We are a consumer brand selling through online shops, and we have our products made under contract. Our customers are walkers and holidaymakers who want steady aerial video without carrying a case. They need a folding camera quadcopter with satellite positioning that goes into a jacket pocket or a small bag. It should open by hand in seconds and take off from any flat patch of ground.

The aircraft carries only its own 4K camera. The picture must stay level in gusts, and the user must be able to look straight down. It must hold its place outdoors by satellite, and also low over the ground where the satellite signal is poor. The camera must not touch flat ground at any working angle. The opened arms must stay put in flight, yet a child of fourteen must be able to fold them.

Users buy spare batteries, so a battery must change by hand without tools, and must not go in the wrong way round. They charge from an ordinary phone charger. Use is in dry weather, from 0 to 40 °C.

| Target | Value |
|---|---|
| Yearly volume | 50,000 |
| Folded size, blades included | at most 195 x 125 x 75 mm |
| Take-off mass | at most 500 g |
| Flight time | 27 min, at a mean draw of 52 W |
| Camera levelling in roll | at least 25° each way |
| Camera tilt | from 15° up to straight down |
| Force to fold or open an arm, at its end | at most 8 N |
| Charging | USB-C, 5 V, 1.5 A |
| Battery transport | UN 38.3 |
| Factory cost with battery, without handset | at most US$60 |

**Design reasoning**

**Big discs in a small bag**

Flight time and folded size pull against each other, so I start with the rotors. At the 500 g limit each of four rotors lifts 1.23 N. With discs of 161 mm (0.0204 m²), the ideal hover power is 4 × 1.23^1.5 / √(2 × 1.2 × 0.0204) = 25 W. Discs of 127 mm would need 31 W, a quarter more, before any losses. I take 161 mm. The opened rotor centres then stand about 210 mm apart lengthwise and 241 mm across, which leaves 49 mm between the front and rear discs.

Over its discs the open aircraft is about 370 mm long, so the arms must fold, and so must the blades. If all four arms fold in one plane, the front rotors' blades reach forward and the rear rotors' blades reach aft, and they overlap by nearly 30 mm. I therefore stack them. The rear arms hinge low at the tail and fold forward, and the front arms hinge high in the shoulders and fold aft over them. The rear hub caps end 35.2 mm above the floor, under shoulders at 38.2 mm. The price is an order of opening: when folded, the front arms' legs stand at the tail, in the way of the rear arms, so the front arms must open first.

**Thrust, current and the battery**

I choose bought 1806 outrunners of 1,800 rpm/V, driving the propellers directly. Their torque constant is 60 / (2π × 1,800) = 5.3 mN m/A, so 6.6 A gives 0.035 N m. I expect 2.7 N of thrust there at 11,000 rpm, still to be tested. That is 10.8 N in all, 2.2 times the heaviest permitted aircraft. Hover at 500 g asks about 0.016 N m, as torque falls with thrust, against 0.02 N m lasting. Two 2 x 5 x 2.5 ball bearings carry each shaft.

The four motors and the electronics can draw 28 A. Round 18650 cells of 3.5 Ah are lighter but are usually rated near 10 A, so I use two pouch cells in series, rated 10 C or 35 A. They hold 7.4 × 3.5 = 25.9 Wh. The plug is a 30 A blade pair, and a 40 A fuse sits in the pack. That fuse won't guard an arm's thin leads in a short, so each arm also has a 10 A fuse on the flight board, above its 6.6 A peak.

The pack slides in from the tail between rails with 0.25 mm of play a side. It stands 8 mm out so that fingers can grip it, and a latch tongue is moulded into its floor. A rib on top finds room only one way up. Turned end for end, the pack's latch lip, 3 mm deep, strikes the deck. The USB-C port lies partly under the top shell's tail, so the pack charges outside the aircraft.

**Hinges that stay open without a lock**

A plain friction hinge would stop anywhere, and the rotor positions would change with every flight. I want each arm pressed against a solid stop at both ends of its 120° swing. In the root of each arm a stainless spring pushes an acetal cam up against two fixed ridges. At the stops the spring gives 41 N on flanks of 39° at about 5 mm radius. Without friction that holds 41 × 5 × tan 39° = 0.17 N m, nearly five times the motor's peak reaction.

By hand, friction adds to this, both on the flanks and on the cam's keys. At a friction of 0.3 the cam's load rises to 41 / (1 − 0.3 × tan 56°) = about 74 N, and the arm lets go at about 6 N on the motor pod. At 0.17 it is about 3 N. Near 0.5 it would lock, so acetal against dry ABS suits it, and grit doesn't.

The same spring holds the root down against thrust. A rear rotor lifts with 2.7 × 116 = 313 N mm about the far edge of the thrust arc. The spring returns 41 × 7.3 = 299 N mm and the arm's weight about 30. That is a thin margin at full thrust; beyond it, the root tips within its play on the post, by about 1°, until the arm meets the frame's edge 0.3 mm above it.

Steel pins in metal bushes would be stiffer. The cost aim decides against them: the hinge posts are moulded into the top shell and the frame, and add only a screw to each hinge.

**A camera that can look down**

A fixed camera with electronic levelling would lose much of its picture at 25° of roll, and couldn't look straight down. A third powered axis would need more length under the nose, and the aircraft can do the slow turning itself. So I use two axes. A roll motor sits behind the camera, and a tilt motor in the left drum of a yoke; a 7 x 11 x 3 bearing in the right drum lets the camera's plugs through its bore. The tilt motor, 3.2 g at about 15 mm, unbalances the roll axis by only 0.5 N mm, against 4 N mm lasting.

The axes cross 23 mm above the floor. With the camera tilted and rolled 30°, its lowest corner reaches about 20 mm below them, so 3 mm remains. The gimbal's mount stands on four silicone dampers, to keep rotor vibration out of the picture.

**Sensors, boards and leads**

The satellite receiver looks up through the top shell. The compass sits in the nose, far from the battery's current. A downward camera in the belly holds position near the ground. The flight board hangs under the battery deck.

The speed controllers go in the arms, behind vented covers. At least three leads cross each hinge whether the controllers sit there or in the body, so room in the waist and cooling decide it. The leads lie on the floor of the arm's root and hang in a free loop to a silicone grommet.

**Moulding and putting together**

At 50,000 a year, injection moulds pay for all the structural plastic. The body and arms are ABS with walls of about 1.3 mm; the frame needs slides for its face and for the shoulder openings. Hubs and blades are PA6 with 30 % glass, for stiffness. The battery case is flame-retardant PC-ABS, welded shut.

The gimbal is built inside the frame, because its yoke is wider than the bay. Next come the front arms, with springs and cams, and the top shell, whose posts drop through them. Then I turn the aircraft over for the flight board, the rear arms and the belly. The front propellers and the battery go on last. Blades change with a screwdriver, batteries by hand. An arm's leads are soldered to the flight board, so changing an arm is workshop work.

**Against the brief**

- Volume: moulded pieces and bought motors suit it; mould cavities and assembly hours are still to be worked out.
- Folded size: met with the blades laid along the arms, about 174 x 111 x 67 mm over legs and blades, against 195 x 125 x 75. The blades are loose at rest, so a close cloth sleeve, not yet in the model, must come in the box to keep them there; it adds about 2 mm to each size.
- Opening in seconds: four arms and eight blades swing out by hand; to be timed.
- Mass: my budget is 400 g; adding up the pieces comes nearer 435 g. Within 500 g, to be weighed.
- Flight time: missed in a still hover. I estimate 64 W there, and 0.9 × 25.9 / 64 gives 22 min. A mean of 52 W would give 27 min; whether cruising gets there is to be tested. Hovering for 27 min would take 64 × 0.45 / 0.9 = 32 Wh, and more to lift the added cells. At the 500 g limit the draw would be about 64 × (500 / 435)^1.5 = 79 W, which needs 39 Wh, while 65 g of further cells, at 136 g for 25.9 Wh, bring the pack to only 38 Wh; so a larger pack would need a lighter aircraft too. Question to the buyer: must it hover that long, or does cruising count?
- Roll: met, 30° each way against 25°, with stops at 35°. Levelness in gusts is to be tested.
- Tilt: met, 20° up, against 15°, to 90° down, with 5° beyond each before the stops.
- Arm force: to be tested. An arm lets go at 3 to 6 N for a friction of 0.17 to 0.3, but the spring's force grows by a quarter up the flank, so at 0.3, with the root rubbing on its seat as well, the hand's force can reach about 8 N. That leaves nothing under the limit: the cam's flanks must be gentler, which also makes grit less apt to lock them.
- Arms staying open in flight: met against the motors' torque; the 5 % margin against full thrust isn't shown to hold, as a spring a tenth weak would lose it. With gentler flanks the spring can and must be stronger, and then be tested. Missed once a hard push has cracked a stop.
- Ground clearance: about 3 mm at the worst angle; met only if the dampers sag less, which is to be measured. Grass or gravel can touch the camera, so take-off from any flat patch is missed until the legs and feet are longer.
- Holding position by satellite and near the ground: both sensors are fitted; to be tested.
- Battery change: met, without tools and one way only.
- USB-C: met, with the pack out, by a charger board specified for 5 V, 1.5 A.
- UN 38.3: to be tested.
- Temperature, 0 to 40 °C: to be tested.
- Cost: not costed; to be priced against US$60 before moulds are ordered. Moulded hinge posts, one cover for all four arms and one for both yoke drums serve it.

Other weak spots: nothing is sealed, so it is for dry weather only. I estimate that an open arm's stop bears only about 14 N at the pod, so a hard push past the stop can damage it. A cracked stop could let the arm shift in flight, so before any are sold the stops need ribs, and the dogs that meet them under the rear arms' roots must be stronger, all sized and tested for a hand's hard push. That need is missed so far. Still to be worked out are the push to allow for, the ribs behind each stop, and a new shape or place for the dogs, which already take 50 of the 55° that the swing and the thrust arc leave them. The model doesn't have the ribs or the stronger dogs.

design.py (build123d, millimetres) builds the pieces and their assembly, and ends with product, the parts list, where each made piece names the folder of its shop programs. Its other words: bodies: what moves as one, the first standing still; joins: how the copies of a body hold; joints: a tree, each at 0 in the pose drawn; stops: copies that meet at the end of a range; followers: pushed along until they touch; springs: their two ends; cables: drawn only; order: each copy with the way it comes from, and how far; show: about six seconds of the product at work; limbs: a latch, tab or flap that bends as part of its piece; yearly: how many are made in a year; spec: the ratings, loads, sizes and flows of such a product; drives: what moves each axis; balances: it walks, flies, swims or balances. Part 1 of 3:

FILE: design.py
"""Folding GPS camera quadcopter with a two-axis gimbal, drawn folded. The nose points to -x; the left side is -y."""

import math
from functools import cache

from build123d import *


# ---------------------------------------------------------------- mouldings and screws
WALL = 1.3
RIB = 0.9
DRAFT = 0.6
COVE, UPRIGHT_COVE, FOOT_COVE = 0.7, 0.9, 0.4  # radii of inside corners: between wall and floor, between two walls, at the foot of a rib or boss
SHUT_OFF = 4  # lean of a window's edge, where the mould's halves shut on each other
PLAY = 0.15  # a side, between moulded pieces that slide or turn
BOARD = 1.0  # thickness of all circuit boards
SHELL_SCREW, SHELL_PILOT, SHELL_CLEAR, SHELL_HEAD_ROOM, SHELL_BOSS = 1.7, 1.3, 2.0, 3.6, 4.0
HINGE_SCREW, HINGE_PILOT, HINGE_CLEAR, HINGE_HEAD_ROOM = 2.0, 1.6, 2.3, 4.2
GIMBAL_SCREW, GIMBAL_PILOT, GIMBAL_CLEAR, GIMBAL_HEAD_ROOM = 1.4, 1.1, 1.6, 2.8
M2_CLEAR, M2_HEAD_ROOM, M16_CLEAR = 2.3, 4.4, 1.8

# ---------------------------------------------------------------- top shell
# x, half width between the creases, height of the creases, crown between them, depth of the sunk panel
ROOF = [(-100, 21.5, 53.2, 1.2, 1.2), (-80, 21.5, 58.4, 1.2, 1.3), (-60, 21.5, 62.2, 1.2, 1.5), (-40, 21.2, 64.3, 1.2, 1.6),
        (-20, 21, 65.3, 1.2, 1.6), (0, 20.7, 65.8, 1.2, 1.4), (20, 20.4, 66, 1.2, 1.1), (40, 20, 65.7, 1.3, 0.6),
        (60, 18.8, 64.3, 1.5, -0.2), (80, 17, 60.6, 1.7, -1.2), (100, 15, 54.5, 1.9, -2.2)]
ROOF_SLOPE = 23  # of the flanks outside the creases
ROOF_REACH = 70  # the flanks run on this far, to be trimmed by the hull
SKIN = 1.4
SEAM = 0.1  # between the shell and the frame's rim
PANEL_RIM = [(-57, 0), (-55.2, 8), (-49.5, 14), (-39, 16), (-24, 16.2), (-5, 16.1), (18, 16), (44, 15.8), (72, 15.6)]
PANEL_FOOT = [(-50, 0), (-48.8, 5.6), (-45, 9.8), (-37, 11.4), (-24, 11.7), (-5, 11.6), (18, 11.5), (44, 11.3), (72, 11.1)]
PANEL_OVER, PANEL_UNDER = 0.5, 2.0  # the panel's bevel runs from above the roof to below its floor
NOSE_SCREW_AT, NOSE_SCREW_Z = (-52, 31), 50
WAIST_SCREW_AT, WAIST_SCREW_Z = (44, 21.2), 55.5
GPS_X, GPS_Z, GPS_HOLE_Y = -30.5, 57.5, 12.5
COMPASS_X, COMPASS_Z, COMPASS_SIZE, COMPASS_HOLE_Y = -74, 57, (8, 14), 4.8  # in the nose, far from the battery's current

# ---------------------------------------------------------------- frame and belly
# half outlines of the nose at three heights: round the front to the shoulder, its corner, and back into the waist
NOSE = {37: [(-72, 0), (-71.2, 8.5), (-68.8, 16.8), (-64.3, 24.6), (-57.8, 31.5), (-49.5, 36.4), (-38.5, 40.2), (-27.5, 42.4), (-24, 41.8), (-1.2, 21.3)],
        50: [(-80.8, 0), (-80, 10), (-77.4, 20), (-71.6, 29), (-61.8, 35.6), (-50.5, 38.7), (-38.5, 41), (-27.5, 42.8), (-23.8, 42.1), (-1, 21.5)],
        68: [(-87.2, 0), (-86.4, 11.2), (-83.6, 22.7), (-76.8, 32.5), (-64.6, 38.3), (-51.5, 40.3), (-38.5, 41.7), (-27.5, 43.3), (-23.55, 42.5), (-0.75, 21.75)]}
NOSE_Z, NOSE_EDGE = 38.2, 1.5  # underside of the shoulders, and the radius round it
CHIN_X, CHIN_ANGLE = -63, 22  # the underside rises ahead of this
BAY_X, BAY_HALF, BAY_R = -72.5, 19.3, 10  # gimbal bay, with room for the rolled yoke to sway on the dampers
VENTS = [(55, 6.8, 21), (52, 6.5, 20.4), (49, 6.2, 19.8), (46, 5.9, 19.2)]  # height, inner and outer end
VENT_H = 1.4
CREST_RECESS = [(2.5, 44.6), (4.6, 60)]  # half width and height, foot and top, of the recess between the vents
CREST_DEPTH = 0.4
WINDOW_X = (-82, -56)
WINDOW_MOUTH = [(22.4, 42.4), (36.6, 42.4), (38.4, 52.6), (24.6, 52.6)]  # y, z at the first of WINDOW_X
WINDOW_THROAT = [(23.8, 44.2), (31.2, 44.2), (33, 51.9), (25.7, 51.9)]
WINDOW_AT, WINDOW_TURN, WINDOW_LEAN, WINDOW_T = (-68, 28.5, 48), 42, 18, 1.1  # the pane's face
DIAMOND, DIAMOND_H = 1.6, 0.25
WINDOW_GATE, WINDOW_GATE_D = (-61.3, 30.8, 47), 1.5  # the gate's stub on the pane's back ends here, free in the nose
FRONT_X, TAIL_X = -39.5, 78.5
WAIST, WAIST_FRONT, WAIST_TAIL = 24.7, 22.5, 21  # half widths at the belly's seam
WAIST_X = (-22, -6, 54)  # where the waist starts to widen, is full, and starts to narrow
BELLY_Z, SEAM_Z, DECK_Z, HULL_TOP = 5.5, 11.5, 26.6, 70
DECK = 1.2
TAIL_STEP_X = 50  # behind this the upper walls lean in, above the lugs
GAP_HALF, WELL_HALF, WELL_X = 11, 13.5, (-35, -24)  # ways for the roll motor and the leads
LUG = [(50, 20), (52.5, 29), (58.5, 40, 3), (75.5, 40, 3), (TAIL_X, 34, 3), (TAIL_X, 18)]
LUG_Z, LUG_RIM, LUG_EDGE = 20.8, 0.4, 0.7
LOWER_LUG = [(55, 20), (55, 35, 3), (58, 40, 3), (75.5, 40, 3), (TAIL_X, 34, 3), (TAIL_X, 18)]
LEAD_NOTCH = (54.5, 75, 18.5)  # from, to, top: way for the rear arms' leads
BELLY_SCREW_AT = (-33, 17.5)
BELLY_VENTS_X, BELLY_VENTS_Y, BELLY_VENT = (-22, 4, 18, 32, 58), (7, 11, 15), (11, 1.6)
FLOW_X, FLOW_LENS, FLOW_HOLE_Y, MODULE_Z = -9, 6, 7.5, 11  # downward camera
VIDEO_X, VIDEO_SIZE, VIDEO_HOLE_X = 25, (42, 28), 18.5
ANTENNA, ANTENNAS = (26, 4, 0.3), [(70, 0, 90), (21, -20.5, 0), (21, 20.5, 0)]  # x, y and turn on the belly's floor: receiver, video
FLIGHT_X, FLIGHT_SIZE, FLIGHT_Z, FLIGHT_HOLES = 14, (76, 36), 20.4, (34, 14.5)  # upper face at FLIGHT_Z
ARM_FUSE, ARM_FUSES = (6.1, 2.7, 2.7), [(-12, -6), (-12, 6), (40, -6), (40, 6)]  # x and y on the flight board's upper face, one for each arm

# ---------------------------------------------------------------- arm hinges
FRONT_HINGE, REAR_HINGE = (-27.2, 35.5, 41.5), (67.5, 31.2, 12)  # x, y, underside of the root
REAR_TOE = 1.5  # the folded rear arms point outward so far
SWING = 120
ROOT_R, ROOT_H = 7.5, 8.5
POST_D, POST_SINK, SEAT_H = 5.0, 1.7, 13.4  # the post hangs from a seat so far above the root's underside
CUP_R, ROOT_FLOOR = 6.2, 1.3  # the root is a cup, which holds the detent and the leads
GUARD_R, LEAD_H = (3.9, 4.7), 3.6  # the leads lie between this wall and the cup's
LEAD_ENTRY, LEAD_EXIT, WINDOW_SILL_R = (1.8, 2.7, 5.9), (95, 152), 5.85  # their windows: from x and between two y, and between two angles
KEY_W, KEY_RIB, KEY_R = 2.6, 1.0, 4.95  # the cam's two keys slide between ribs of the cup
CAM_R, CAM_FLAT, CAM_PLATE, CAM_HEAD, CAM_TUBE, CAM_H = 5.9, 5.5, 0.9, 1.7, 5.3, 8.8
# The cam turns with the arm, and its two lobes pass under two ridges of the seat. At either stop the ridges bear on flanks of 39 degrees and press the arm home;
# between them each lobe rises gently to its middle. At a friction of 0.17 the arm lets go at 3 N on the pod, at 0.3 at 6 N; it would lock only above 0.5.
RIDGE_R, RIDGE_H, RIDGE_TOP, RAMP = 4.1, 1.4, 6, 14.5  # its top in degrees, and its flanks in degrees a millimetre
LOBE_H, LOBE_CROWN, CAM_GAP = 1.2, 0.2, 0.45
CAM_Z, CAM_STROKE = SEAT_H - RIDGE_H - CAM_GAP, LOBE_H + LOBE_CROWN - CAM_GAP
SPRING_D, SPRING_WIRE, SPRING_COILS, SPRING_FREE = 7.6, 1.1, 3.5, 12.4  # 41 N at the stops, 53 N between them
SPRING_FITTED = CAM_Z - CAM_PLATE - ROOT_FLOOR
# The root stands on a boss and on an arc that lies opposite the open arm: the spring holds it down there against the rotor's full thrust, 2.7 N.
THRUST_R, THRUST_ARC_R, FRONT_THRUST_ARC, REAR_THRUST_ARC = 4.6, 7.3, (190, 365), (150, 335)
# When a rear arm is open, a dog under its root meets a stop at the arc's end, which takes the hand's force off the tail's wall.
DOG_R, DOG_H, DOG_ANGLE, DOG_STOP = (4.9, 7), 3, 50, 2.4
FRONT_GROMMET, REAR_GROMMET = (-27, 16.5, DECK_Z - DECK / 2), (58, 4.8, 18.6)  # where the frame holds each arm's leads, a free loop away from the hinge
GROMMET_BORE, GROMMET_NECK, GROMMET_D, GROMMET_SHEET, GROMMET_LONG = 3, 5, 7, DECK, 3.6
POST_RIBS = [(10, 5), (70, 5), (130, 5), (190, 14), (230, 17), (270, 15), (310, 13)]  # angle and length of the ribs that brace a front post to the top shell
NOTCH_GAP = 0.25

# ---------------------------------------------------------------- arms (x along the arm from its hinge, y toward the body)
ARM_DRAFT, ARM_EDGE = 1, 0.5
FRONT_ARM = dict(length=100, offset=0, pod_y=-3.5, height=14, root_z=0, pod_z=-8, skirt=[(24, 0), (21, -5.5, 4)])  # skirt: back from the motor's axis, and height
REAR_ARM = dict(length=108.7, offset=-1.9, pod_y=-6, height=13, root_z=4.5, pod_z=-4.5, skirt=[(21, 0), (16, -2.3, 8)])
JOG = (13, 22)  # the rear arm steps out and down between these
STEP_FACE, STEP_LEAN = [(11.3, -9), (11, -4.8), (26.5, 8)], 12  # the front arm rises behind this line
POD_R, POD_H, POD_BORE_R, POD_BLEND, POD_FLARE = 13.4, 13, 12.25, 10, 20
MOTOR_SEAT = 7.5  # above the pod's underside
MOTOR_PCD = 12  # four M2, as on the base of an 1806 motor
SLOT_W, SLOT_R = 5, 13.7  # way of the motor's leads
LEG_TOP, LEG_FOOT = (6.7, 16.4, 6.5), (7.1, 12, 5.6)  # front and back from the motor's axis, half width
FOOT_D, FOOT_H = 6.4, 1.9
COVER_FROM, COVER_TO, COVER_T = 14.2, 86, 1.2  # measured back from the motor's axis
TAB_FROM, TAB_TO, TAB_H, TAB_R = 32, 62, 5.2, 1.5
COVER_SCREWS, ESC_Z, ESC_SIZE = (20, 74), 5.9, (60, 11.4)
LAMP_AT, LAMP_SIZE = 47, (9, 4)
COVER_VENTS_X, COVER_VENTS_Y, COVER_VENT = (32, 62), (-3.2, 0, 3.2), (12, 1.6)  # air past the controller
SEAM_GAP = 0.1

# ---------------------------------------------------------------- rotors
BELL_D, MOTOR_H, BELL_SEAM, BELL_FOOT = 23.5, 15.2, 12, 3.4
STATOR_D, STATOR_H, BASE_D, BASE_H, SHAFT_D = 18, 6, 19, 2.5, 2
BEARING_D, BEARING_H = 5, 2.5  # 2 x 5 x 2.5
HUB_PIVOT, HUB_SCREW, HUB_T, HUB_SEAT, HUB_END_R, HUB_COLUMN = 8.5, 6, 2.2, 1.0, 3.9, 6.6
BLADE_POST, BLADE_ROOT_D, BLADE_ROOT_H, BLADE_PLAY = 4.2, 9.4, 4.1, 0.1
CAP_T, CAP_R, CAP_WAIST = 3.0, 4, 4.8
# distance from the pivot, leading and trailing edge across, their heights from the root's middle, thickness
BLADE = [(3, 3.2, -3.2, 0, 0, 3.4), (6.5, 3.9, -4.4, 0.8, -0.4, 2.7), (10, 5.5, -7.4, 2.3, -1.2, 2), (15, 6.6, -10.8, 3.3, -2.6, 1.6),
         (20, 6.6, -11.2, 3.3, -2.7, 1.45), (26, 6.6, -10.9, 3.2, -2.5, 1.35), (33, 6.4, -9.9, 3, -1.8, 1.3), (41, 6.2, -8.6, 2.9, -1.1, 1.2), (50, 5.6, -7.2, 2.7, -0.4, 1.1),
         (58, 5, -6, 2.6, 0.1, 1), (64, 4.4, -5.2, 2.5, 0.3, 1), (68, 3.6, -4.4, 2.3, 0.5, 0.95), (70.5, 2.4, -3.5, 2, 0.7, 0.9), (72, 0.6, -2.2, 1.6, 1, 0.9)]
AEROFOIL = [(0, 0), (0.08, 0.55), (0.3, 1), (0.65, 0.68), (1, 0)]  # from the nose's radius to the tail, and of the swelling between them
BLADE_TRAILING, BLADE_CAMBER = 0.3, 0.04
BLADE_LEAST, BLADE_TAIL = 0.8, 0.7  # the section stays so thick from its round nose to a tail of this length, for the melt to fill it
# how far the outer and the inner blade of each folded rotor are swung toward each other
BLADE_FOLD = {"front left": (12, 3.7), "front right": (7.5, 7), "rear left": (13.5, 1.6), "rear right": (13.5, 1.6)}
BLADE_LIFT = {"outer": 1, "inner": -0.2}  # within the play of their pivots the outer blade's tip rides over the inner one's

# ---------------------------------------------------------------- gimbal (yoke and camera about the point where its axes cross)
GIMBAL_AT, CAMERA_UP = (-62.8, 0, 23), 3
ROLL, TILT_UP, TILT_DOWN, OVERRUN = 30, 20, 90, 5  # the stops lie so far beyond the working range
DRUM_R, YOKE_R, YOKE_BACK, YOKE_BAR = 9.7, 9.9, 14.4, 2.2
YOKE_TAPER = [(9, 9.2), (YOKE_BACK, 5.8)]  # the side arm's upper edge
YOKE_IN, YOKE_WEB, YOKE_OUT, YOKE_COVER_T = 14.4, 15.6, 19.3, 2.0
YOKE_RIM, YOKE_SIDE = 0.95, YOKE_OUT + YOKE_COVER_T  # the covers lie flush within a rim
YOKE_SCREWS = [(-7.1, 0), (7, 5.5), (7, -5.5)]
KEYHOLE_R, KEYHOLE_TAIL, KEYHOLE_HALF, KEYHOLE_H, KEYHOLE_GROOVE = 5.5, 13.2, 3, 1.3, 0.3
TILT_MOTOR_D, TILT_FLANGE, TILT_BELL, TILT_FLAT = 11, 0.8, (9.8, 15.8), 5  # the bell's flat clocks its encoder to the camera
TILT_STOP_Y, TILT_STOP_Z, TILT_LUG_R = (10.4, 13), (3.4, 5.2), 11.2  # a block on the yoke's bar, between two lugs of the camera
ROLL_MOTOR_D, ROLL_MOTOR_H, ROLL_BASE_H, ROLL_BELL_HOLES, ROLL_BASE_HOLES = 16, 9, 2.6, 4, 5
IDLER, IDLER_GAP = (7, 11, 3), 0.1  # bearing MR117, whose bore passes the camera's plugs, and the room for adhesive on each of its diameters
PIN_BORE, PIN_SLIT, PIN_FLANGE = 4.8, 1.6, 0.9  # the pin goes over the camera's leads by its slit
CAMERA_HALF, CAMERA_FACE_X, CAMERA_FACE, CAMERA_ROOM = 13.8, -13.9, (24, 15.8), (22.8, 15)
FACE_PLATE, FACE_T = (21.8, 13.6), 1.2
LENS_Y, LENS_D, LENS_SEAT_DEPTH, GLASS_AT = 4.6, 9, 2.4, 1  # M9 x 0.5 barrel
CAMERA_EDGE, LENS_RINGS = (3, 1.6), (1.3, 2.5)  # radius of the long edges at the axis and at the face; radii of the rings in the lens
CAMERA_DIP = (-2.8, 7, 8.6)  # recess in the top: back, half width, floor
CAMERA_SCREWS, CAMERA_SLIT, CAMERA_SEAT = [(-5, 4.4), (-5, -4.4)], 0.25, 1.5  # the slit lets the screws clamp the case on the bell and the pin
DAMPERS_X, DAMPER_Y, DAMPER_NECK, DAMPER_HEAD, DAMPER_BALL = (-59, -44), 22.5, 3.4, 4.8, 7
MOUNT_Z, MOUNT_T, MOUNT_LEG = 46, 1.5, 1.8
MOUNT_NOTCH = (-47.3, 10.3, 12.3)  # its end and its sides: holds the leads that cross the roll axis
ROLL_STOP_X, ROLL_STOP_Z = -50, 36.4  # the mount's gussets reach over the yoke's bar, and stop it at 35 degrees
GIMBAL_BOARD_X, GIMBAL_BOARD_SIZE, GIMBAL_BOARD_Z, GIMBAL_BOARD_HOLE_Y = -56, (28, 36), 50, 14.5

# ---------------------------------------------------------------- battery
PACK_X, PACK_HALF, PACK_H, PACK_WALL, PACK_FLOOR = (-19.5, 86.5), 18, 32, 1.1, 1.2  # it stands 8 out of the tail, to be gripped
PACK_EDGE, PACK_SLOPE = 2.5, 5.5  # radius of its edges, and the slope that carries the roof's line on
PACK_HEEL = COVE + 0.1  # radius of its lower edges, which clear the bay's corners
DIRECTOR, PACK_LIP = (0.6, 0.3), 1.2  # foot and height of the weld's energy director; height of the lip that locates the case
GRIP_X, GRIP_H, GRIP_TOP = (79.8, 81.6, 83.4), 0.6, 50  # ribs on both sides
PACK_KEY = (20, 1.4, 1.8)  # a rib on its top, for which the bay has room only there
GUIDE_X, GUIDE_H, GUIDE_PLAY = (63, 70), 5, 0.25  # the deck's rails flare out to the walls between these
CELL, CELL_X, CELL_TAPE, TAPE_X = (82, 32, 12.5), 31, (56, 24, 2), 20  # pouch cell 123282 at its largest
PACK_BOARD_X, PACK_BOARD_SIZE, PACK_BOARD_Z, CELL_PAD = -13.5, (29, 27), 42.1, (28, 22, 2.5)
CHARGER_X, CHARGER_SIZE, CHARGER_Z = 79.5, (30, 25), 44.8
FORK_Y, FORK_GRIP = 11, 1.4  # both boards stand in forks of the floor and of the case
USB = (8.94, 3.26)  # shell of a USB-C socket
BUTTON_Z, BUTTON_D, GAUGE_Z, GAUGE_Y, GAUGE_D = 42, 6, 49, (-6, -2, 2, 6), 1.6
SWITCH_H, SWITCH_STROKE, PLUNGER_D, BUTTON_IDLE = 1.9, 0.25, 1.8, 0.3  # the button has this idle stroke, so that no tolerance holds the switch shut
# The latch is a tongue of the floor. A finger under its lip lifts the barb clear with 5 N, and the same grip draws the battery out.
LATCH_X, LATCH_HALF, LATCH_T, LATCH_ROOT, LATCH_ROOM, LATCH_LIP = 56, 8, 1.7, (6, 2.8), 5.6, 3
BARB_X, BARB_H = (71.5, 75.8), 1.5
PLUG, PLUG_BLADE, PLUG_PITCH, BULKHEAD_H = (6, 14, 8), (5, 0.8, 4), 7, 14

# ---------------------------------------------------------------- where leads meet the boards, each in its board's own x and y
SUPPLY_LEAD, ARM_LEAD, PHASE_LEAD, SIGNAL_LEAD = 2.2, 1.4, 1.2, 0.7  # over their FEP insulation: 1.5, 0.5, 0.33 and 0.08 mm2
FLIGHT_SUPPLY = [(-34, 2.2), (-34, -2.2)]  # plus, minus
FLIGHT_FRONT_ARM = [(-35, 5.6), (-35, 8.1), (-35, 10.3)]  # plus, minus, signal; mirrored for the other side
FLIGHT_REAR_ARM = [(35, 3.2), (35, 6), (35, 8.4)]
FLIGHT_SOCKETS = {"gps": (-26.5, 13.5), "gimbal": (-26.9, -13.5), "flow": (-17, 13.5), "video": (-18.5, -13.5), "antenna": (27, 0)}
ESC_INPUT = [(-22, -3.8), (-22, 3.8), (-18.7, 4.1)]  # plus, minus, signal
ESC_PHASES = [(19.8, 4), (12, 4), (4.2, 4)]
GIMBAL_SOCKETS = {"supply": (10.7, 6), "roll": (10.7, -5.5), "tilt": (-10.7, -5.5), "sensor": (-10.7, 6)}
PACK_TABS, CELL_TAB = [(8.5, -1.2), (-8.5, -1), (8.5, 3.4)], (6, 0.3)  # plus, the two middle ones, minus; width and thickness of a tab
PACK_LINK, CHARGER_LINK = (-8.5, 6.8), (9, -2.5)

ROLL_MOTOR_X = GIMBAL_AT[0] + YOKE_BACK + ROLL_MOTOR_H
FLOOR_Z = NOSE_Z + WALL
BUTTON_X = PACK_X[1] - PACK_WALL - 0.2
PACK_RIM, PACK_TOP = DECK_Z + PACK_FLOOR, DECK_Z + PACK_H
PLUG_Z = PACK_RIM + PLUG[2] / 2


# ================================================================ shapes that many pieces use
def outline(points, radius=0):
    """A flat face through corners (x, y) or (x, y, radius)."""
    corners = [Vector(p[0], p[1]) for p in points]
    runs = []
    for k, here in enumerate(corners):
        r = points[k][2] if len(points[k]) > 2 else radius
        back, on = (corners[k - 1] - here).normalized(), (corners[(k + 1) % len(corners)] - here).normalized()
        half = math.radians(back.get_angle(on)) / 2
        runs.append((here + back * r / math.tan(half), here + (back + on).normalized() * (r / math.sin(half) - r), here + on * r / math.tan(half)) if r else (here,))
    edges = []
    for run, following in zip(runs, runs[1:] + runs[:1]):
        edges += [Edge.make_three_point_arc(*run)] if len(run) > 1 else []
        edges += [Edge.make_line(run[-1], following[0])] if (run[-1] - following[0]).length > 1e-6 else []
    return Face(Wire(edges))


def oblong(x0, x1, y0, y1, radius=0):
    return outline([(x0, y0), (x1, y0), (x1, y1), (x0, y1)], radius)


def mirrored(half):
    """The corners of a whole outline from those on its +y side."""
    return [*half, *[(p[0], -p[1], *p[2:]) for p in reversed(half) if p[1]]]


def sides(x, y):
    return [(x, -y), (x, y)]


def pair(*shapes):
    return [copy for shape in shapes for copy in (shape, shape.mirror(Plane.XZ))]


def drafted(face, start, end, angle=DRAFT, plane=Plane.XY):
    """The face, full size at height start above the plane, and drawn in by the draft toward end."""
    face = face.faces()[0]
    face = face if face.normal_at().Z > 0 else -face
    way = (0, 0, abs(end - start))
    solid = Solid.extrude_taper(face, way, angle) if angle else Solid.extrude(face, way)
    return plane.location * Pos(0, 0, start) * (solid if (solid.center().Z > 0) == (end > start) else solid.mirror(Plane.XY))


def peg(at, d, start, end, angle=DRAFT, plane=Plane.XY):
    """A boss or a core pin: d across at height start, narrowing by the draft toward end."""
    height = abs(end - start)
    base = Plane((*at, start), x_dir=(1, 0, 0), z_dir=(0, 0, end - start))
    solid = Solid.make_cone(d / 2, d / 2 - height * math.tan(math.radians(angle)), height, base) if angle else Solid.make_cylinder(d / 2, height, base)
    return plane.location * solid


def lean(height, angle=DRAFT):
    return height * math.tan(math.radians(angle))


def polar(r, angle):
    return r * math.cos(math.radians(angle)), r * math.sin(math.radians(angle))


def sector(inner, outer, start, end):
    """The part of a flat ring that lies between two angles."""
    arcs = [Edge.make_three_point_arc(polar(r, a), polar(r, (start + end) / 2), polar(r, b)) for r, a, b in ((outer, start, end), (inner, end, start))]
    return Face(Wire([arcs[0], Edge.make_line(arcs[0] @ 1, arcs[1] @ 0), arcs[1], Edge.make_line(arcs[1] @ 1, arcs[0] @ 0)]))


def turned(profile):
    """A round solid about z from corners (r, z)."""
    return Solid.revolve(Plane.XZ * outline(profile), 360, Axis.Z)


def coved(room, end, axis=Axis.Z):
    """The room, rounded where its walls meet its first (0) or its last (-1) face along the axis."""
    return room.fillet(COVE, room.faces().sort_by(axis)[end].edges())


def footed(rib, floor, plane=Plane.XY):
    """The rib or boss with a radius round its foot, where it stands on a floor at that height above the plane."""
    level = plane.offset(floor)
    foot = level.to_local_coords((rib & Face.make_rect(400, 400, level)).face())
    sunk = math.copysign(FOOT_COVE, floor - plane.to_local_coords(rib.center()).Z)
    pad = drafted(Face(foot.outer_wire().offset_2d(FOOT_COVE + 0.05, Kind.INTERSECTION)), 0, sunk, 0, level)
    both = (rib + pad).solid()
    return both.fillet(FOOT_COVE, [edge for face in both.faces().filter_by(level) if abs(level.to_local_coords(face.center()).Z) < 0.01 for wire in face.inner_wires() for edge in wire.edges()])


def inside_corners(body, x=(-200, 200), y=(-200, 200), z=(-200, 200), least=2, room=False):
    """The sharp inside corners of a body, or of the room that is cut from one, that are longer than least and have their middles within the limits."""
    faces = {}
    for face in body.faces():
        for edge in face.edges():
            faces.setdefault(edge, []).append((face, edge))

    def hollow(one, other):
        (face, edge), middle = one, one[1] @ 0.5
        first, second = face.normal_at(middle), other[0].normal_at(middle)
        return first.get_angle(second) > 40 and (first.cross(second).dot(edge % 0.5) > 0) == room

    return ShapeList(edge for edge, pair in faces.items() if len(pair) == 2 and edge.length > least
                     and all(low < at < high for at, (low, high) in zip(edge @ 0.5, (x, y, z))) and hollow(*pair))


# ================================================================ skin of the body
def roof_loft(sunk):
    sections = []
    for x, half, z, crown, depth in ROOF:
        z -= depth * sunk
        eaves = z - lean(ROOF_REACH - half, ROOF_SLOPE)
        corners = [(x, half, z), (x, ROOF_REACH, eaves), (x, ROOF_REACH, -20), (x, -ROOF_REACH, -20), (x, -ROOF_REACH, eaves), (x, -half, z)]
        sections.append(Wire([Edge.make_three_point_arc(corners[-1], (x, 0, z + crown), corners[0]), *[Edge.make_line(a, b) for a, b in zip(corners, corners[1:])]]))
    return Solid.make_loft(sections)


@cache
def plain_roof():
    return roof_loft(False)


def roof_height(x, y):
    return max(point.Z for point, _ in plain_roof().find_intersection_points(Axis((x, y, 0), (0, 0, 1))))


@cache
def panelled_roof():
    def u_shape(half, height):
        points = [(x, y, height(x, y)) for x, y in [*reversed(half), *[(x, -y) for x, y in half[1:]]]]
        steps = [math.dist(a, b) for a, b in zip(PANEL_RIM, PANEL_RIM[1:])]
        steps = [*reversed(steps), *steps]
        return Wire([Edge.make_spline(points, parameters=[sum(steps[:k]) for k in range(len(points))]), Edge.make_line(points[-1], points[0])])

    bevel = Solid.make_loft([u_shape(PANEL_FOOT, lambda x, y: 50), u_shape(PANEL_FOOT, lambda x, y: roof_height(x, y) - PANEL_UNDER),
                             u_shape(PANEL_RIM, lambda x, y: roof_height(x, y) + PANEL_OVER), u_shape(PANEL_RIM, lambda x, y: 75)], ruled=True)
    return plain_roof() - (bevel - roof_loft(True))


def roof(drop=0, panel=False):
    """All that lies more than drop under the top shell's face."""
    return Pos(0, 0, -drop) * (panelled_roof() if panel else plain_roof())


@cache
def nose(inset=0):
    """The nose and shoulders, set in by inset, without their underside and roof."""
    low, high = NOSE[min(NOSE)], NOSE[max(NOSE)]
    sections = []
    for z, half in NOSE.items():
        row = [Vector(x, y, z) for x, y in half]
        diagonal = (row[-1] - row[-2]).normalized()
        ways = [Vector(0, 1), *[(b - a).normalized() for a, b in zip(row, row[2:-2])], (row[-3] - row[-4]).normalized(), diagonal, diagonal]
        slant = [math.hypot(1, math.dist(a, b) / (max(NOSE) - min(NOSE))) for a, b in zip(low, high)]
        right = [p + Vector(way.Y, -way.X) * inset * s for p, way, s in zip(row, ways, slant)]
        left = [Vector(p.X, -p.Y, z) for p in right]
        flip = lambda way: Vector(way.X, -way.Y)
        front = [*reversed(left[1:-2]), *right[:-2]]
        step = (row[-3] - row[-4]).length
        sections.append(Wire([Edge.make_spline(front, [-flip(ways[-3]) * step, ways[-3] * step], parameters=list(range(len(front))), scale=False),
                              Edge.make_spline(right[-3:-1], ways[-3:-1]), Edge.make_line(*right[-2:]), Edge.make_line(right[-1], left[-1]),
                              Edge.make_line(left[-1], left[-2]), Edge.make_spline([left[-2], left[-3]], [-flip(ways[-2]), -flip(ways[-3])])]))
    return Solid.make_loft(sections)


def above_chin(rise=0):
    """All that lies more than rise above the nose's underside."""
    z, x = NOSE_Z + rise, CHIN_X + lean(rise, CHIN_ANGLE / 2)
    return drafted(outline([(x - 35, z + lean(35, CHIN_ANGLE)), (x, z, 20), (10, z), (10, 80), (x - 35, 80)]), -60, 60, 0, Plane.XZ)


def waist_plan(grow=0, tail_grow=None, back=None):
    tail_grow = grow if tail_grow is None else tail_grow
    back = TAIL_X + grow if back is None else back
    narrowing = (WAIST - WAIST_TAIL) / (TAIL_X - WAIST_X[2])
    step = [(TAIL_STEP_X - 8, WAIST + grow), (TAIL_STEP_X - 4, WAIST + tail_grow)] if tail_grow != grow else []
    return outline(mirrored([(FRONT_X - grow, WAIST_FRONT + grow, 6 + grow), (WAIST_X[0], WAIST_FRONT + grow), (WAIST_X[1], WAIST + grow), *step,
                             (WAIST_X[2], WAIST + tail_grow), (back, WAIST + tail_grow - narrowing * (back - WAIST_X[2]))]))


@cache
def waist():
    """Widens upward from the belly's seam."""
    solid = drafted(waist_plan(lean(HULL_TOP - SEAM_Z), back=TAIL_X + 2), HULL_TOP, SEAM_Z)
    return solid - drafted(oblong(TAIL_X, TAIL_X + 5, -30, 30), 0, 80, 0)


def battery_bay(inset=WALL, floor=DECK_Z, back=TAIL_X + 2):
    """The room above the deck. The tail's walls lean in outside, so their room is a little narrower."""
    grow = lean(HULL_TOP - SEAM_Z) - inset
    return drafted(waist_plan(grow, grow - 0.45 * inset / WALL, back), HULL_TOP, floor)


def tail_flank(reach=30):
    """The room over the +y lug, beside the tail's upper wall."""
    z, narrowing = DECK_Z + LUG_RIM, (WAIST - WAIST_TAIL) / (TAIL_X - WAIST_X[2])
    rings = []
    for height in (z, HULL_TOP):
        x, y = TAIL_STEP_X - lean(height - z, 3), WAIST + lean(z - SEAM_Z) - 0.05 - lean(height - z, 0.55)
        corners = [(x, y), (WAIST_X[2], y), (TAIL_X + 3, y - narrowing * (TAIL_X + 3 - WAIST_X[2])), (TAIL_X + 3 + lean(height - z, 3), y + reach), (x, y + reach)]
        rings.append(Wire.make_polygon([(*p, height) for p in corners]))
    return Solid.make_loft(rings, ruled=True)


# ================================================================ hinge parts that the shells carry
def face_cams(profile, inner):
    """Two cams on z = 0, opposite each other, with radial flanks through (angle, height)."""
    sections = [Wire.make_polygon([(*polar(r, angle), z) for r, z in ((1, -0.2), (CAM_R + 2, -0.2), (CAM_R + 2, height), (1, height))]) for angle, height in profile]
    cam = Solid.make_loft(sections, ruled=True) & turned([(inner, -1), (CAM_R, -1), (CAM_R, 2), (inner, 2)])
    return [cam, Rot(0, 0, 180) * cam]


def hinge_post(hinge, top, mid_swing):
    """The +y post, which hangs from top and ends in a socket under the root, and the detent's two ridges on the seat round it."""
    x, y, z = hinge
    end, seat, foot = z - POST_SINK, z + SEAT_H, RIDGE_TOP / 2 + RAMP * (RIDGE_H + 0.1)
    with BuildPart() as post:
        add(peg((x, y), POST_D + 2 * lean(top - z, 0.5), top, end, 0.5))
        chamfer(post.edges().group_by(Axis.Z)[0], 0.3)
        add([peg((x, y), POST_D + 1.9, seat, seat - 1.2, 40), peg((x, y), POST_D + 1.9 + 2 * lean(top - seat), top, seat)])
        add(peg((x, y), HINGE_PILOT + 0.1, end, seat - 0.5, 0.5), mode=Mode.SUBTRACT)
    ridges = face_cams([(-foot, -0.1), (-RIDGE_TOP / 2, RIDGE_H), (RIDGE_TOP / 2, RIDGE_H), (foot, -0.1)], RIDGE_R)
    return [post.part, *[Pos(x, y, seat) * Rot(0, 0, mid_swing) * Rot(180, 0, 0) * ridge for ridge in ridges]]


def hinge_socket(hinge, floor, arc):
    """The +y thrust boss with its arc, and the holes in it for the post's end and its screw."""
    x, y, z = hinge
    seat = z - POST_SINK - 1.1
    rib = drafted(oblong(1, THRUST_ARC_R - WALL / 2, -WALL / 2, WALL / 2), floor, z)
    return (peg((x, y), 2 * THRUST_R, floor, z) + [Pos(x, y) * drafted(sector(THRUST_ARC_R - WALL, THRUST_ARC_R + 0.05, *arc), floor, z), Pos(x, y) * Rot(0, 0, sum(arc) / 2) * rib],
            [peg((x, y), POST_D + 0.1, z + 0.5, z - POST_SINK), peg((x, y), HINGE_CLEAR, z, seat - 0.5, 0), peg((x, y), HINGE_HEAD_ROOM + 0.1, floor - 3, seat)])


def grommet_plane(front):
    """Of a +y grommet: z runs along the leads toward the arm, y toward the open end of its slot."""
    return Plane(FRONT_GROMMET, x_dir=(-1, 0, 0), z_dir=(0, 0, 1)) if front else Plane(REAR_GROMMET, x_dir=(0, -1, 0), z_dir=(1, 0, 0))


def grommet_slot(front):
    """It pinches a +y grommet: the front one in the deck, beside the well; the rear one in a rib under the deck."""
    r = GROMMET_NECK / 2
    return drafted(outline([(0.2 - r, -r, r - 0.3), (r - 0.2, -r, r - 0.3), (r, 5), (-r, 5)]), -1, 1, 0, grommet_plane(front))


def screw_well(at, top, floor):
    """Counterbore and hole of a shell screw that goes up from floor into a boss standing on top."""
    return [peg(at, SHELL_HEAD_ROOM - 0.1 + 2 * lean(top - WALL - floor, 0.5), floor, top - WALL, 0.5), peg(at, SHELL_CLEAR, top - WALL - 0.5, top + 0.5, 0)]


# ================================================================ body
def rib_root(shell, rib):
    """The inside corners where a rib or boss hangs from the shell's skin."""
    box = rib.bounding_box()
    limits = [(low - 0.1, high + 0.1) for low, high in zip(box.min, box.max)]
    return [edge for edge in inside_corners(shell, *limits, 0) if abs((edge % 0.5).Z) < 0.7 and edge.center().Z > box.min.Z + 0.1 and rib.distance_to(edge @ 0.5) < 0.01]


def make_top_shell():
    below = roof(SKIN / 2, panel=True)
    bosses = [(NOSE_SCREW_AT, NOSE_SCREW_Z), (WAIST_SCREW_AT, WAIST_SCREW_Z), ((GPS_X, GPS_HOLE_Y), GPS_Z)]
    x, y, z = FRONT_HINGE
    lip = WAIST + lean(62 - SEAM_Z) - WALL - PLAY
    columns = [peg(at, SHELL_BOSS + 0.2, HULL_TOP, foot) for at, foot in bosses]
    braces = [Pos(x, y) * Rot(0, 0, angle) * drafted(oblong(0, length, -SKIN / 2, SKIN / 2), 65, z + SEAT_H, 0.5) for angle, length in POST_RIBS]
    compass_boss = peg((COMPASS_X, COMPASS_HOLE_Y), SHELL_BOSS, 62, COMPASS_Z)
    wall_lip = drafted(oblong(0, WAIST_SCREW_AT[0] - 6, lip - WALL, lip + 0.05), 66, 60.5)  # locates the frame's wall
    battery_rib = drafted(oblong(PACK_X[0] + 4, TAIL_X - 2, 11.5, 11.5 + WALL), 66, PACK_TOP + 2 * PLAY, 0.5)  # holds the battery down
    with BuildPart() as inside:
        add(columns)
        add(peg((x, y), 2 * CAM_R + 0.3, 62, z + SEAT_H))  # seat of the detent's ridges
        add(peg((x, y), 2 * RIDGE_R - 0.1, z + SEAT_H, 63), mode=Mode.SUBTRACT)
        add(braces)
        add(hinge_post(FRONT_HINGE, 62, SWING / 2))
        add([compass_boss, peg((COMPASS_X, COMPASS_HOLE_Y), SHELL_CLEAR - 0.1, COMPASS_Z, COMPASS_Z - BOARD - 0.5), wall_lip, battery_rib])
        add(drafted(oblong(TAIL_X - 2.7, TAIL_X - 1.3, PACK_KEY[1] / 2 + 1.6, WAIST_TAIL - WALL - 0.8), 66, PACK_TOP + 2 * PLAY, 0.5))  # closes the bay over the battery, but for its key
        for at, foot in bosses:
            add(peg(at, SHELL_PILOT + 0.05, foot, foot + 5.4, 0.5), mode=Mode.SUBTRACT)
    with BuildPart() as shell:
        add(nose())
        add(waist())
        add(roof(panel=True), mode=Mode.INTERSECT)
        add(roof(SKIN, panel=True), mode=Mode.SUBTRACT)
        add(pair(*[solid & below for solid in inside.solids()]))
        for rib in pair(battery_rib, wall_lip, compass_boss, columns[0], *braces[3:]):
            fillet([edge for edge in rib_root(shell.part, rib) if math.dist((x, y), (edge.center().X, abs(edge.center().Y))) > CAM_R + 1 and abs(abs(edge.center().Y) - lip) > 0.1], FOOT_COVE)
    return shell.part


def vent_pins():
    return pair(*[drafted(oblong(inner, outer, z - VENT_H / 2 - 0.1, z + VENT_H / 2 + 0.1, 0.6), -88, -70, DRAFT, Plane.YZ) for z, inner, outer in VENTS])


def window_plane(depth=0):
    """The +y pane's face, looking out."""
    out = Vector(-1, 0, 0).rotate(Axis.Y, -WINDOW_LEAN).rotate(Axis.Z, -WINDOW_TURN)
    return Plane(Vector(WINDOW_AT) - out * depth, x_dir=Vector(0, 0, 1).cross(out), z_dir=out)


def window_pocket(depth, play=0):
    """The +y window's tapered pocket, down to depth behind the pane's face."""
    rings = [outline(corners, 0.8).outer_wire() for corners in (WINDOW_MOUTH, WINDOW_THROAT)]
    rings = [Plane.YZ.offset(x) * (ring.offset_2d(-play) if play else ring) for x, ring in zip(WINDOW_X, rings)]
    return Solid.make_loft(rings, ruled=True) & drafted(oblong(-40, 40, -40, 40), 0, 40, 0, window_plane(depth))


def shoulder_notch():
    """The +y opening for the front arm's root. Its two jambs are the arm's stops."""
    x, y, z = FRONT_HINGE
    r = ROOT_R + 0.02
    apex, far = Vector(x - r * math.tan(math.radians(90 - SWING / 2)), y - r), Vector(polar(30, SWING))
    plan = outline([(apex.X, apex.Y), (x + 30, y - r), (x + 30, (apex + far).Y), ((apex + far).X, (apex + far).Y)])
    sill = drafted(oblong(x - 40, x + 40, z - NOTCH_GAP - 0.25, z + ROOT_H + NOTCH_GAP + 0.2), -y - 20, -y + 10, 0.55, Plane.XZ)
    return drafted(plan, z - 5, z + 15, 0) & sill


def cam_relief():
    """Room for the +y detent cam in the wall over that opening."""
    return peg(FRONT_HINGE[:2], 2 * CAM_R + 0.7, 60, FRONT_HINGE[2] + ROOT_H / 2, 0.5)


def gimbal_ways():
    """The bay under the nose, the gap in the front wall for the roll motor, and the well for the leads."""
    return [drafted(outline(mirrored([(BAY_X, BAY_HALF, BAY_R), (FRONT_X - 1, BAY_HALF, 2)])), NOSE_Z - 1, 45.5),
            drafted(oblong(FRONT_X - 4, WELL_X[0] + 2, -GAP_HALF - 1.5, GAP_HALF + 1.5), SEAM_Z - 1, FLOOR_Z + 1, 3),
            drafted(oblong(*WELL_X, -WELL_HALF, WELL_HALF, 1.5), DECK_Z - DECK - 0.2, DECK_Z + 1)]


def frame_screw_wells():
    return pair(*screw_well(NOSE_SCREW_AT, NOSE_SCREW_Z, NOSE_Z - 1), *screw_well(WAIST_SCREW_AT, WAIST_SCREW_Z, DECK_Z - DECK - COVE - 0.1))


def flight_holes():
    return [at for way in (-1, 1) for at in sides(FLIGHT_X + way * FLIGHT_HOLES[0], FLIGHT_HOLES[1])]


def damper_places():
    return [at for x in DAMPERS_X for at in sides(x, DAMPER_Y)]


def rear_stops():
    """Under the +y lug: the wall that the open arm meets, and the rib that the folded arm meets."""
    x, y, z = REAR_HINGE
    along = Vector(polar(1, 180 - REAR_TOE - SWING))
    touch = Vector(x, y) + Vector(along.Y, -along.X) * (ROOT_R - lean(LUG_Z - z + REAR_ARM["root_z"], ARM_DRAFT) + 0.04)
    near, far = (touch + along * s for s in (3.6, 7.6))
    folded = y + lean(x - 52, REAR_TOE) - REAR_ARM["offset"] - ROOT_R + lean(LUG_Z - z + REAR_ARM["root_z"], ARM_DRAFT) - 0.04
    top, corners = DECK_Z - DECK / 2, [(near.X, 20), (TAIL_X + 0.5, 20), (TAIL_X + 0.5, far.Y - 0.3), (far.X, far.Y), (near.X, near.Y)]
    return [drafted(outline(corners), top, SEAM_Z, 0.5), drafted(oblong(51.8, 53.4, WAIST - 0.5, folded), top, SEAM_Z, 0.5)]


def chin_edges(head):
    """The edges between the nose's underside and its sides, from shoulder to shoulder."""
    under = head.faces().filter_by(lambda face: face.normal_at().Z < -0.85)
    return [edge for face in under for edge in face.edges() if sum(edge in other.edges() for other in under) == 1 and edge.center().X < FRONT_HINGE[0] + 20]


def nose_room():
    """The inside of the nose, with the columns for the top shell's screws left standing."""
    x, y = NOSE_SCREW_AT
    with BuildPart() as room:
        add(nose(WALL) & above_chin(WALL))
        add(pair(drafted(oblong(x - 2.9, x + 2.9, y - 2.9, y + 12, 2.85), NOSE_Z + WALL / 2, NOSE_SCREW_Z)), mode=Mode.SUBTRACT)
        fillet(inside_corners(room.part, x=(x - 4, x + 4), z=(FLOOR_Z + 1, NOSE_SCREW_Z - 1), room=True), UPRIGHT_COVE)
        fillet(chin_edges(room.part), COVE)
    return room.part


def battery_room():
    """The bay, with the battery's bulkhead, its rails and the columns for the top shell's screws left standing."""
    x, y = WAIST_SCREW_AT
    guide, flare = PACK_HALF + GUIDE_PLAY, WAIST_TAIL + 0.6
    rail = [(PACK_X[0] - 0.5, guide), (GUIDE_X[0], guide, 3), (GUIDE_X[1], flare - 0.8), (GUIDE_X[1], flare + 3), (GUIDE_X[0] - 1, flare + 3), (GUIDE_X[0] - 1, guide + WALL, COVE), (PACK_X[0] - 0.5, guide + WALL)]
    with BuildPart() as room:
        add(battery_bay())
        add(pair(drafted(outline([(x - 2.95, y - 2.95, 2.9), (x + 2.95, y - 2.95, 2.9), (x + 2.95, WAIST + 1), (x - 2.95, WAIST + 1)]), DECK_Z - 0.5, WAIST_SCREW_Z, 0.5)), mode=Mode.SUBTRACT)
        add(drafted(oblong(PACK_X[0] - WALL - 0.2, PACK_X[0], -WAIST, WAIST), DECK_Z - 0.5, DECK_Z + BULKHEAD_H - 1.6, 0.5), mode=Mode.SUBTRACT)
        fillet(inside_corners(room.part, x=(FRONT_X, TAIL_X), z=(DECK_Z + 1, WAIST_SCREW_Z), least=5, room=True), UPRIGHT_COVE)
        fillet(room.edges().group_by(Axis.Z)[0], COVE)
        add(pair(footed(drafted(outline(rail), DECK_Z - 0.3, DECK_Z + GUIDE_H), DECK_Z)), mode=Mode.SUBTRACT)
    return room.part


def board_room():
    with BuildPart() as room:
        add(drafted(waist_plan(-1.1, back=TAIL_X - WALL), SEAM_Z, DECK_Z - DECK))
        fillet(inside_corners(room.part, z=(SEAM_Z + 1, DECK_Z - DECK - 1), room=True), UPRIGHT_COVE)
        fillet(room.edges().group_by(Axis.Z)[-1], COVE)
    return room.part

def make_frame():
    under_deck = DECK_Z - DECK
    lug = outline(LUG)
    lug_room = lug.outer_wire().offset_2d(-WALL)
    beside_wall = drafted(oblong(40, 90, WAIST + 1, 50), 0, 40, 0)
    lug_block = drafted(lug, DECK_Z + LUG_RIM, LUG_Z, 1)
    lug_block = lug_block.fillet(LUG_EDGE, lug_block.edges().group_by(Axis.Z)[-1])
    with BuildPart() as frame:
        add(nose())
        add(above_chin(), mode=Mode.INTERSECT)
        fillet(chin_edges(frame.part), NOSE_EDGE)
        add(waist())
        shoulder_root = footed((waist() & drafted(oblong(-50, 0, -30, 30), NOSE_Z - 2, NOSE_Z + 0.3, 0)).solid(), NOSE_Z)
        add(shoulder_root & drafted(oblong(-50, WAIST_X[1] - 4, -30, 30), NOSE_Z - 1, FLOOR_Z, 0))
        add(pair(tail_flank()), mode=Mode.SUBTRACT)
        add(pair(lug_block & drafted(oblong(40, 90, 19.9, 50), 0, 40, 0)))
        add(pair(coved((drafted(Face(lug_room), LUG_Z - 0.1, under_deck, 1) - waist()).solid(), -1)), mode=Mode.SUBTRACT)
        add(pair(drafted(Face(lug_room), DECK_Z + 1, DECK_Z, 10) & beside_wall), mode=Mode.SUBTRACT)
        add(pair(*rear_stops()))
        widest = DECK_Z + LUG_RIM
        tail = [(TAIL_X - lean(20), widest - 20), (TAIL_X + 5, widest), (TAIL_X - lean(45), widest + 45), (TAIL_X, widest)]
        add(drafted(outline(tail), -45, 45, 0, Plane.XZ), mode=Mode.SUBTRACT)
        # rooms: nose, battery bay, and the boards' room under the deck
        add(nose_room(), mode=Mode.SUBTRACT)
        add(battery_room(), mode=Mode.SUBTRACT)
        add(board_room(), mode=Mode.SUBTRACT)
        # face: window pads and pockets, vents, the recess between them
        pad = drafted(oblong(-20, 20, -12, 14), 0, 12, 0, window_plane(WINDOW_T + 0.3)) & drafted(oblong(-90, -50, 21.3, 45), 36, 62)
        add(pair(pad & nose(WALL / 2) & above_chin(WALL / 2)))
        add(pair(window_pocket(WINDOW_T + 1)), mode=Mode.SUBTRACT)
        add(vent_pins(), mode=Mode.SUBTRACT)
        (foot, low), (head, high) = CREST_RECESS
        add(drafted(outline([(-foot, low), (foot, low), (head, high), (-head, high)], 0.8), -90, -72, DRAFT, Plane.YZ) - nose(CREST_DEPTH), mode=Mode.SUBTRACT)
        # hinges
        add(pair(shoulder_notch() - nose(WALL + 0.2)), mode=Mode.SUBTRACT)
        add(pair(cam_relief()), mode=Mode.SUBTRACT)
        boss, holes = hinge_socket(FRONT_HINGE, NOSE_Z + WALL / 2, FRONT_THRUST_ARC)
        collar = peg(FRONT_HINGE[:2], HINGE_HEAD_ROOM + 3.2, NOSE_Z + WALL / 2, NOSE_Z - 1.3, 5)  # sinks the screw's head
        add(pair(footed(boss, FLOOR_Z), collar, *hinge_post(REAR_HINGE, under_deck + 0.5, 180 - REAR_TOE - SWING / 2)))
        add(pair(*holes, drafted(oblong(*LEAD_NOTCH[:2], 18, WAIST + 0.5), SEAM_Z - 1, LEAD_NOTCH[2], 1)), mode=Mode.SUBTRACT)
        # the battery plug's seat, bosses for the flight board and the belly, the rib for the rear grommets
        add(drafted(oblong(PACK_X[0] - 3, PACK_X[0] + 1, -PLUG[1] / 2 - 0.2, PLUG[1] / 2 + 0.2), DECK_Z + BULKHEAD_H, PLUG_Z - PLUG[2] / 2), mode=Mode.SUBTRACT)
        for at, foot in [*[(at, FLIGHT_Z) for at in flight_holes()], *[(at, SEAM_Z) for at in sides(*BELLY_SCREW_AT)]]:
            add(footed(peg(at, SHELL_BOSS + 0.2, under_deck + 0.5, foot), under_deck))
            add(peg(at, SHELL_PILOT + 0.05, foot, min(foot + 8, under_deck + 0.2), 0.5), mode=Mode.SUBTRACT)
        add(pair(footed(drafted(oblong(PACK_X[0] - 2 * WALL - 1.45, PACK_X[0] - WALL - 1.45, PLUG[1] / 2 + 0.2, PLUG[1] / 2 + 5), DECK_Z - 0.3, PLUG_Z + PLUG[2] / 2, 0.5), DECK_Z)))  # backs the plug's flange
        x, y, z = REAR_GROMMET
        add(footed(drafted(oblong(x - GROMMET_SHEET / 2 - 0.07, x + GROMMET_SHEET / 2 + 0.07, -y - GROMMET_NECK, y + GROMMET_NECK), under_deck + 0.5, z - GROMMET_D / 2, 0.5), under_deck))
        add(frame_screw_wells() + gimbal_ways() + pair(grommet_slot(True), grommet_slot(False)), mode=Mode.SUBTRACT)
        add([peg(at, DAMPER_NECK, NOSE_Z - 1, FLOOR_Z + 1, 0) for at in damper_places()], mode=Mode.SUBTRACT)
        add(drafted(oblong(BARB_X[0] - 0.5, BARB_X[1] + 2 * PLAY, -LATCH_HALF, LATCH_HALF, 0.5), under_deck - 0.1, DECK_Z + 1, 0), mode=Mode.SUBTRACT)
        for x in range(-8, 60, 12):  # the deck is pierced for cooling air
            add([drafted(oblong(x - 3.5, x + 3.5, y - 1.5, y + 1.5, 1.4), under_deck - 0.1, DECK_Z + 1, 0) for y in (-8, 0, 8)], mode=Mode.SUBTRACT)
        add(roof(SKIN + SEAM), mode=Mode.INTERSECT)
    return frame.part


def make_window(side=1):
    face = window_plane()
    handed = lambda shape: shape if side > 0 else shape.mirror(Plane.XZ)
    lattice = [((i - j) * DIAMOND * 0.8, (i + j) * DIAMOND * 0.5) for i in range(-6, 7) for j in range(-6, 7)]
    diamond = outline([(-DIAMOND * 0.7, 0), (0, -DIAMOND * 0.44), (DIAMOND * 0.7, 0), (0, DIAMOND * 0.44)])
    with BuildPart() as pane:
        add(handed(drafted(oblong(-20, 20, -20, 20), -WINDOW_T, 0, 0, face)))
        add(handed(window_pocket(WINDOW_T + 1, 0.05)), mode=Mode.INTERSECT)
        add(handed(peg(WINDOW_GATE[1:], WINDOW_GATE_D, WINDOW_GATE[0] - 6, WINDOW_GATE[0], 1, Plane.YZ) & drafted(oblong(-20, 20, -20, 20), -WINDOW_T / 2, -10, 0, face)))
        add([handed(drafted(Pos(u, v) * diamond, 0, DIAMOND_H, 55, face)) for u, v in lattice if abs(u + 0.1 * v) < 4.2 and abs(v) < 3.3])
    return pane.part


def belly_plan():
    with BuildSketch() as plan:
        add(waist_plan())
        add(pair(outline(LOWER_LUG)))
    return plan.face()


def module_holes():
    return [*sides(FLOW_X, FLOW_HOLE_Y), (VIDEO_X - VIDEO_HOLE_X, 0), (VIDEO_X + VIDEO_HOLE_X, 0)]


def make_belly():
    floor = BELLY_Z + DECK
    with BuildPart() as belly:
        add(drafted(belly_plan(), SEAM_Z, BELLY_Z, 3))
        fillet(belly.edges().group_by(Axis.Z)[0], 0.8)
        add(coved(drafted(Face(belly_plan().outer_wire().offset_2d(-WALL, Kind.INTERSECTION)), SEAM_Z, floor, 3), 0), mode=Mode.SUBTRACT)
        boss, holes = hinge_socket(REAR_HINGE, BELLY_Z + DECK / 2, REAR_THRUST_ARC)
        boss += Pos(REAR_HINGE[:2]) * Rot(0, 0, REAR_THRUST_ARC[1]) * drafted(oblong(1, THRUST_ARC_R - WALL / 2, -DOG_STOP, 0), BELLY_Z + DECK / 2, REAR_HINGE[2])  # the stop for the arm's dog
        add(pair(footed(boss, floor), footed(peg(BELLY_SCREW_AT, SHELL_HEAD_ROOM + 2.1, floor - 0.5, SEAM_Z), floor)))
        add(pair(*holes, *screw_well(BELLY_SCREW_AT, SEAM_Z, BELLY_Z - 1)), mode=Mode.SUBTRACT)
        for at in module_holes():
            add(footed(peg(at, SHELL_BOSS + 0.1, floor - 0.5, MODULE_Z), floor))
            add(peg(at, SHELL_PILOT + 0.05, MODULE_Z, floor - 0.4, 0.5), mode=Mode.SUBTRACT)
        with BuildSketch(Plane.XY.offset(BELLY_Z)):  # cooling slots and the downward camera's hole
            with Locations(*[at for x in BELLY_VENTS_X for y in BELLY_VENTS_Y for at in sides(x, y)]):
                SlotOverall(*BELLY_VENT)
            with Locations((FLOW_X, 0)):
                Circle(FLOW_LENS / 2 + 0.3)
        extrude(amount=DECK, mode=Mode.SUBTRACT)
    return belly.part


# ================================================================ arms
def arm_plan(arm):
    length, offset, pod_y = arm["length"], arm["offset"], arm["pod_y"]
    with BuildSketch() as plan:
        Circle(ROOT_R)
        if offset:
            tangent = polar(ROOT_R, 90 + math.degrees(math.atan2(offset, JOG[0])))
            add(outline([(0, -ROOT_R), (JOG[0] - 2, -ROOT_R, 8), (JOG[1], offset - ROOT_R, 8), (length, offset - ROOT_R), (length, offset + ROOT_R), (JOG[0] + 1, offset + ROOT_R), tangent]))
        else:
            add(oblong(0, length, -ROOT_R, ROOT_R))
        with Locations((length, pod_y)):
            Circle(POD_R)
        fillet(plan.vertices().filter_by_position(Axis.X, length - POD_R - 0.1, length - 1), POD_BLEND)
    return plan.face()


def pod_flare(arm, grow=0):
    """The cone that cuts the arm back from the bell, above the pod's rim."""
    rim = arm["pod_z"] + POD_H
    r = POD_R + 0.3 + grow
    return peg((arm["length"], arm["pod_y"]), 2 * (r + lean(arm["height"] + 1 - rim, POD_FLARE)), arm["height"] + 1, rim, POD_FLARE)


def motor_holes(x=0, y=0):
    return [(x + u, y + v) for u, v in (polar(MOTOR_PCD / 2, 45 + 90 * k) for k in range(4))]


def pod_room(arm):
    """The pod's bore, the slot from it toward the arm, and the hollow of a front arm's leg."""
    x, y, seat = arm["length"], arm["pod_y"], arm["pod_z"] + MOTOR_SEAT
    return [peg((x, y), 2 * POD_BORE_R + 2 * lean(arm["height"] + 2 - arm["pod_z"] - POD_H), arm["height"] + 2, arm["pod_z"] + WALL),
            drafted(oblong(x - SLOT_R - 0.4, x - 8, y + 0.6 - SLOT_W / 2, y + 1.4 + SLOT_W / 2), arm["pod_z"] + POD_H + 1, max(seat - 1, 0.4), 3),
            *([] if arm["root_z"] else [leg(arm, 1.2) & peg((x, y), 2 * POD_BORE_R - 0.3, arm["pod_z"] + WALL + COVE + 0.1, -50)])]


def skirt(arm):
    """The pod below the arm, and the two cheeks by which the arm's sides sweep down into it."""
    length, offset, pod_z, half = arm["length"], arm["offset"], arm["pod_z"], ROOT_R - WALL
    side = outline([*[(length - back, *rest) for back, *rest in arm["skirt"]], (length - POD_R, pod_z - 0.05), (length + 20, pod_z - 0.05), (length + 20, 0)])
    wide = half + lean(-pod_z, ARM_DRAFT)
    with BuildPart() as under:
        add(drafted(arm_plan(arm), 0, pod_z, ARM_DRAFT))
        fillet(under.edges().group_by(Axis.Z)[0], 1)
        add(drafted(side, -40, 40, 0, Plane.XZ), mode=Mode.INTERSECT)
        add(drafted(oblong(0, length - 6, offset - wide, offset + wide), pod_z, 0, ARM_DRAFT) - peg((length, arm["pod_y"]), 2 * POD_R + 0.1, 0, pod_z, ARM_DRAFT), mode=Mode.SUBTRACT)
    return under.part


def tab_shape(grow=0):
    """The arm cover's side tab, seen from the side; x is measured back from the motor's axis."""
    a, b, top = -TAB_TO - grow, -TAB_FROM + grow, TAB_H + grow
    return outline([(a - lean(TAB_H, 3), 0), (b + lean(TAB_H, 3), 0), (b, top, TAB_R + grow), (a, top, TAB_R + grow)])


def leg(arm, inset=0):
    x, y = arm["length"], arm["pod_y"]
    rings = []
    for (front, back, half), z in ((LEG_TOP, 0), (LEG_FOOT, inset - FRONT_HINGE[2])):
        back = min(back - inset, POD_BORE_R - 0.4) if inset else back
        rings.append((Pos(0, 0, z) * oblong(x + front + inset, x + back, y - half + inset, y + half - inset, 0.5 if inset else 1)).outer_wire())
    return Solid.make_loft(rings, ruled=True)


def root_step(arm):
    """The room under a rear arm's root, which is lifted over the lower lug."""
    return drafted(outline([(-25, -1), (JOG[1] + 1.5, -1), (JOG[0] + 1.5, arm["root_z"], 3), (-25, arm["root_z"])]), -40, 40, 0, Plane.XZ)


def stop_dog(arm):
    """It hangs under a rear arm's root, and swings between the ends of the belly's thrust arc."""
    start = REAR_THRUST_ARC[1] - (180 - REAR_TOE - SWING)
    return drafted(sector(*DOG_R, start, start + DOG_ANGLE), arm["root_z"] + 0.1, arm["root_z"] - DOG_H)
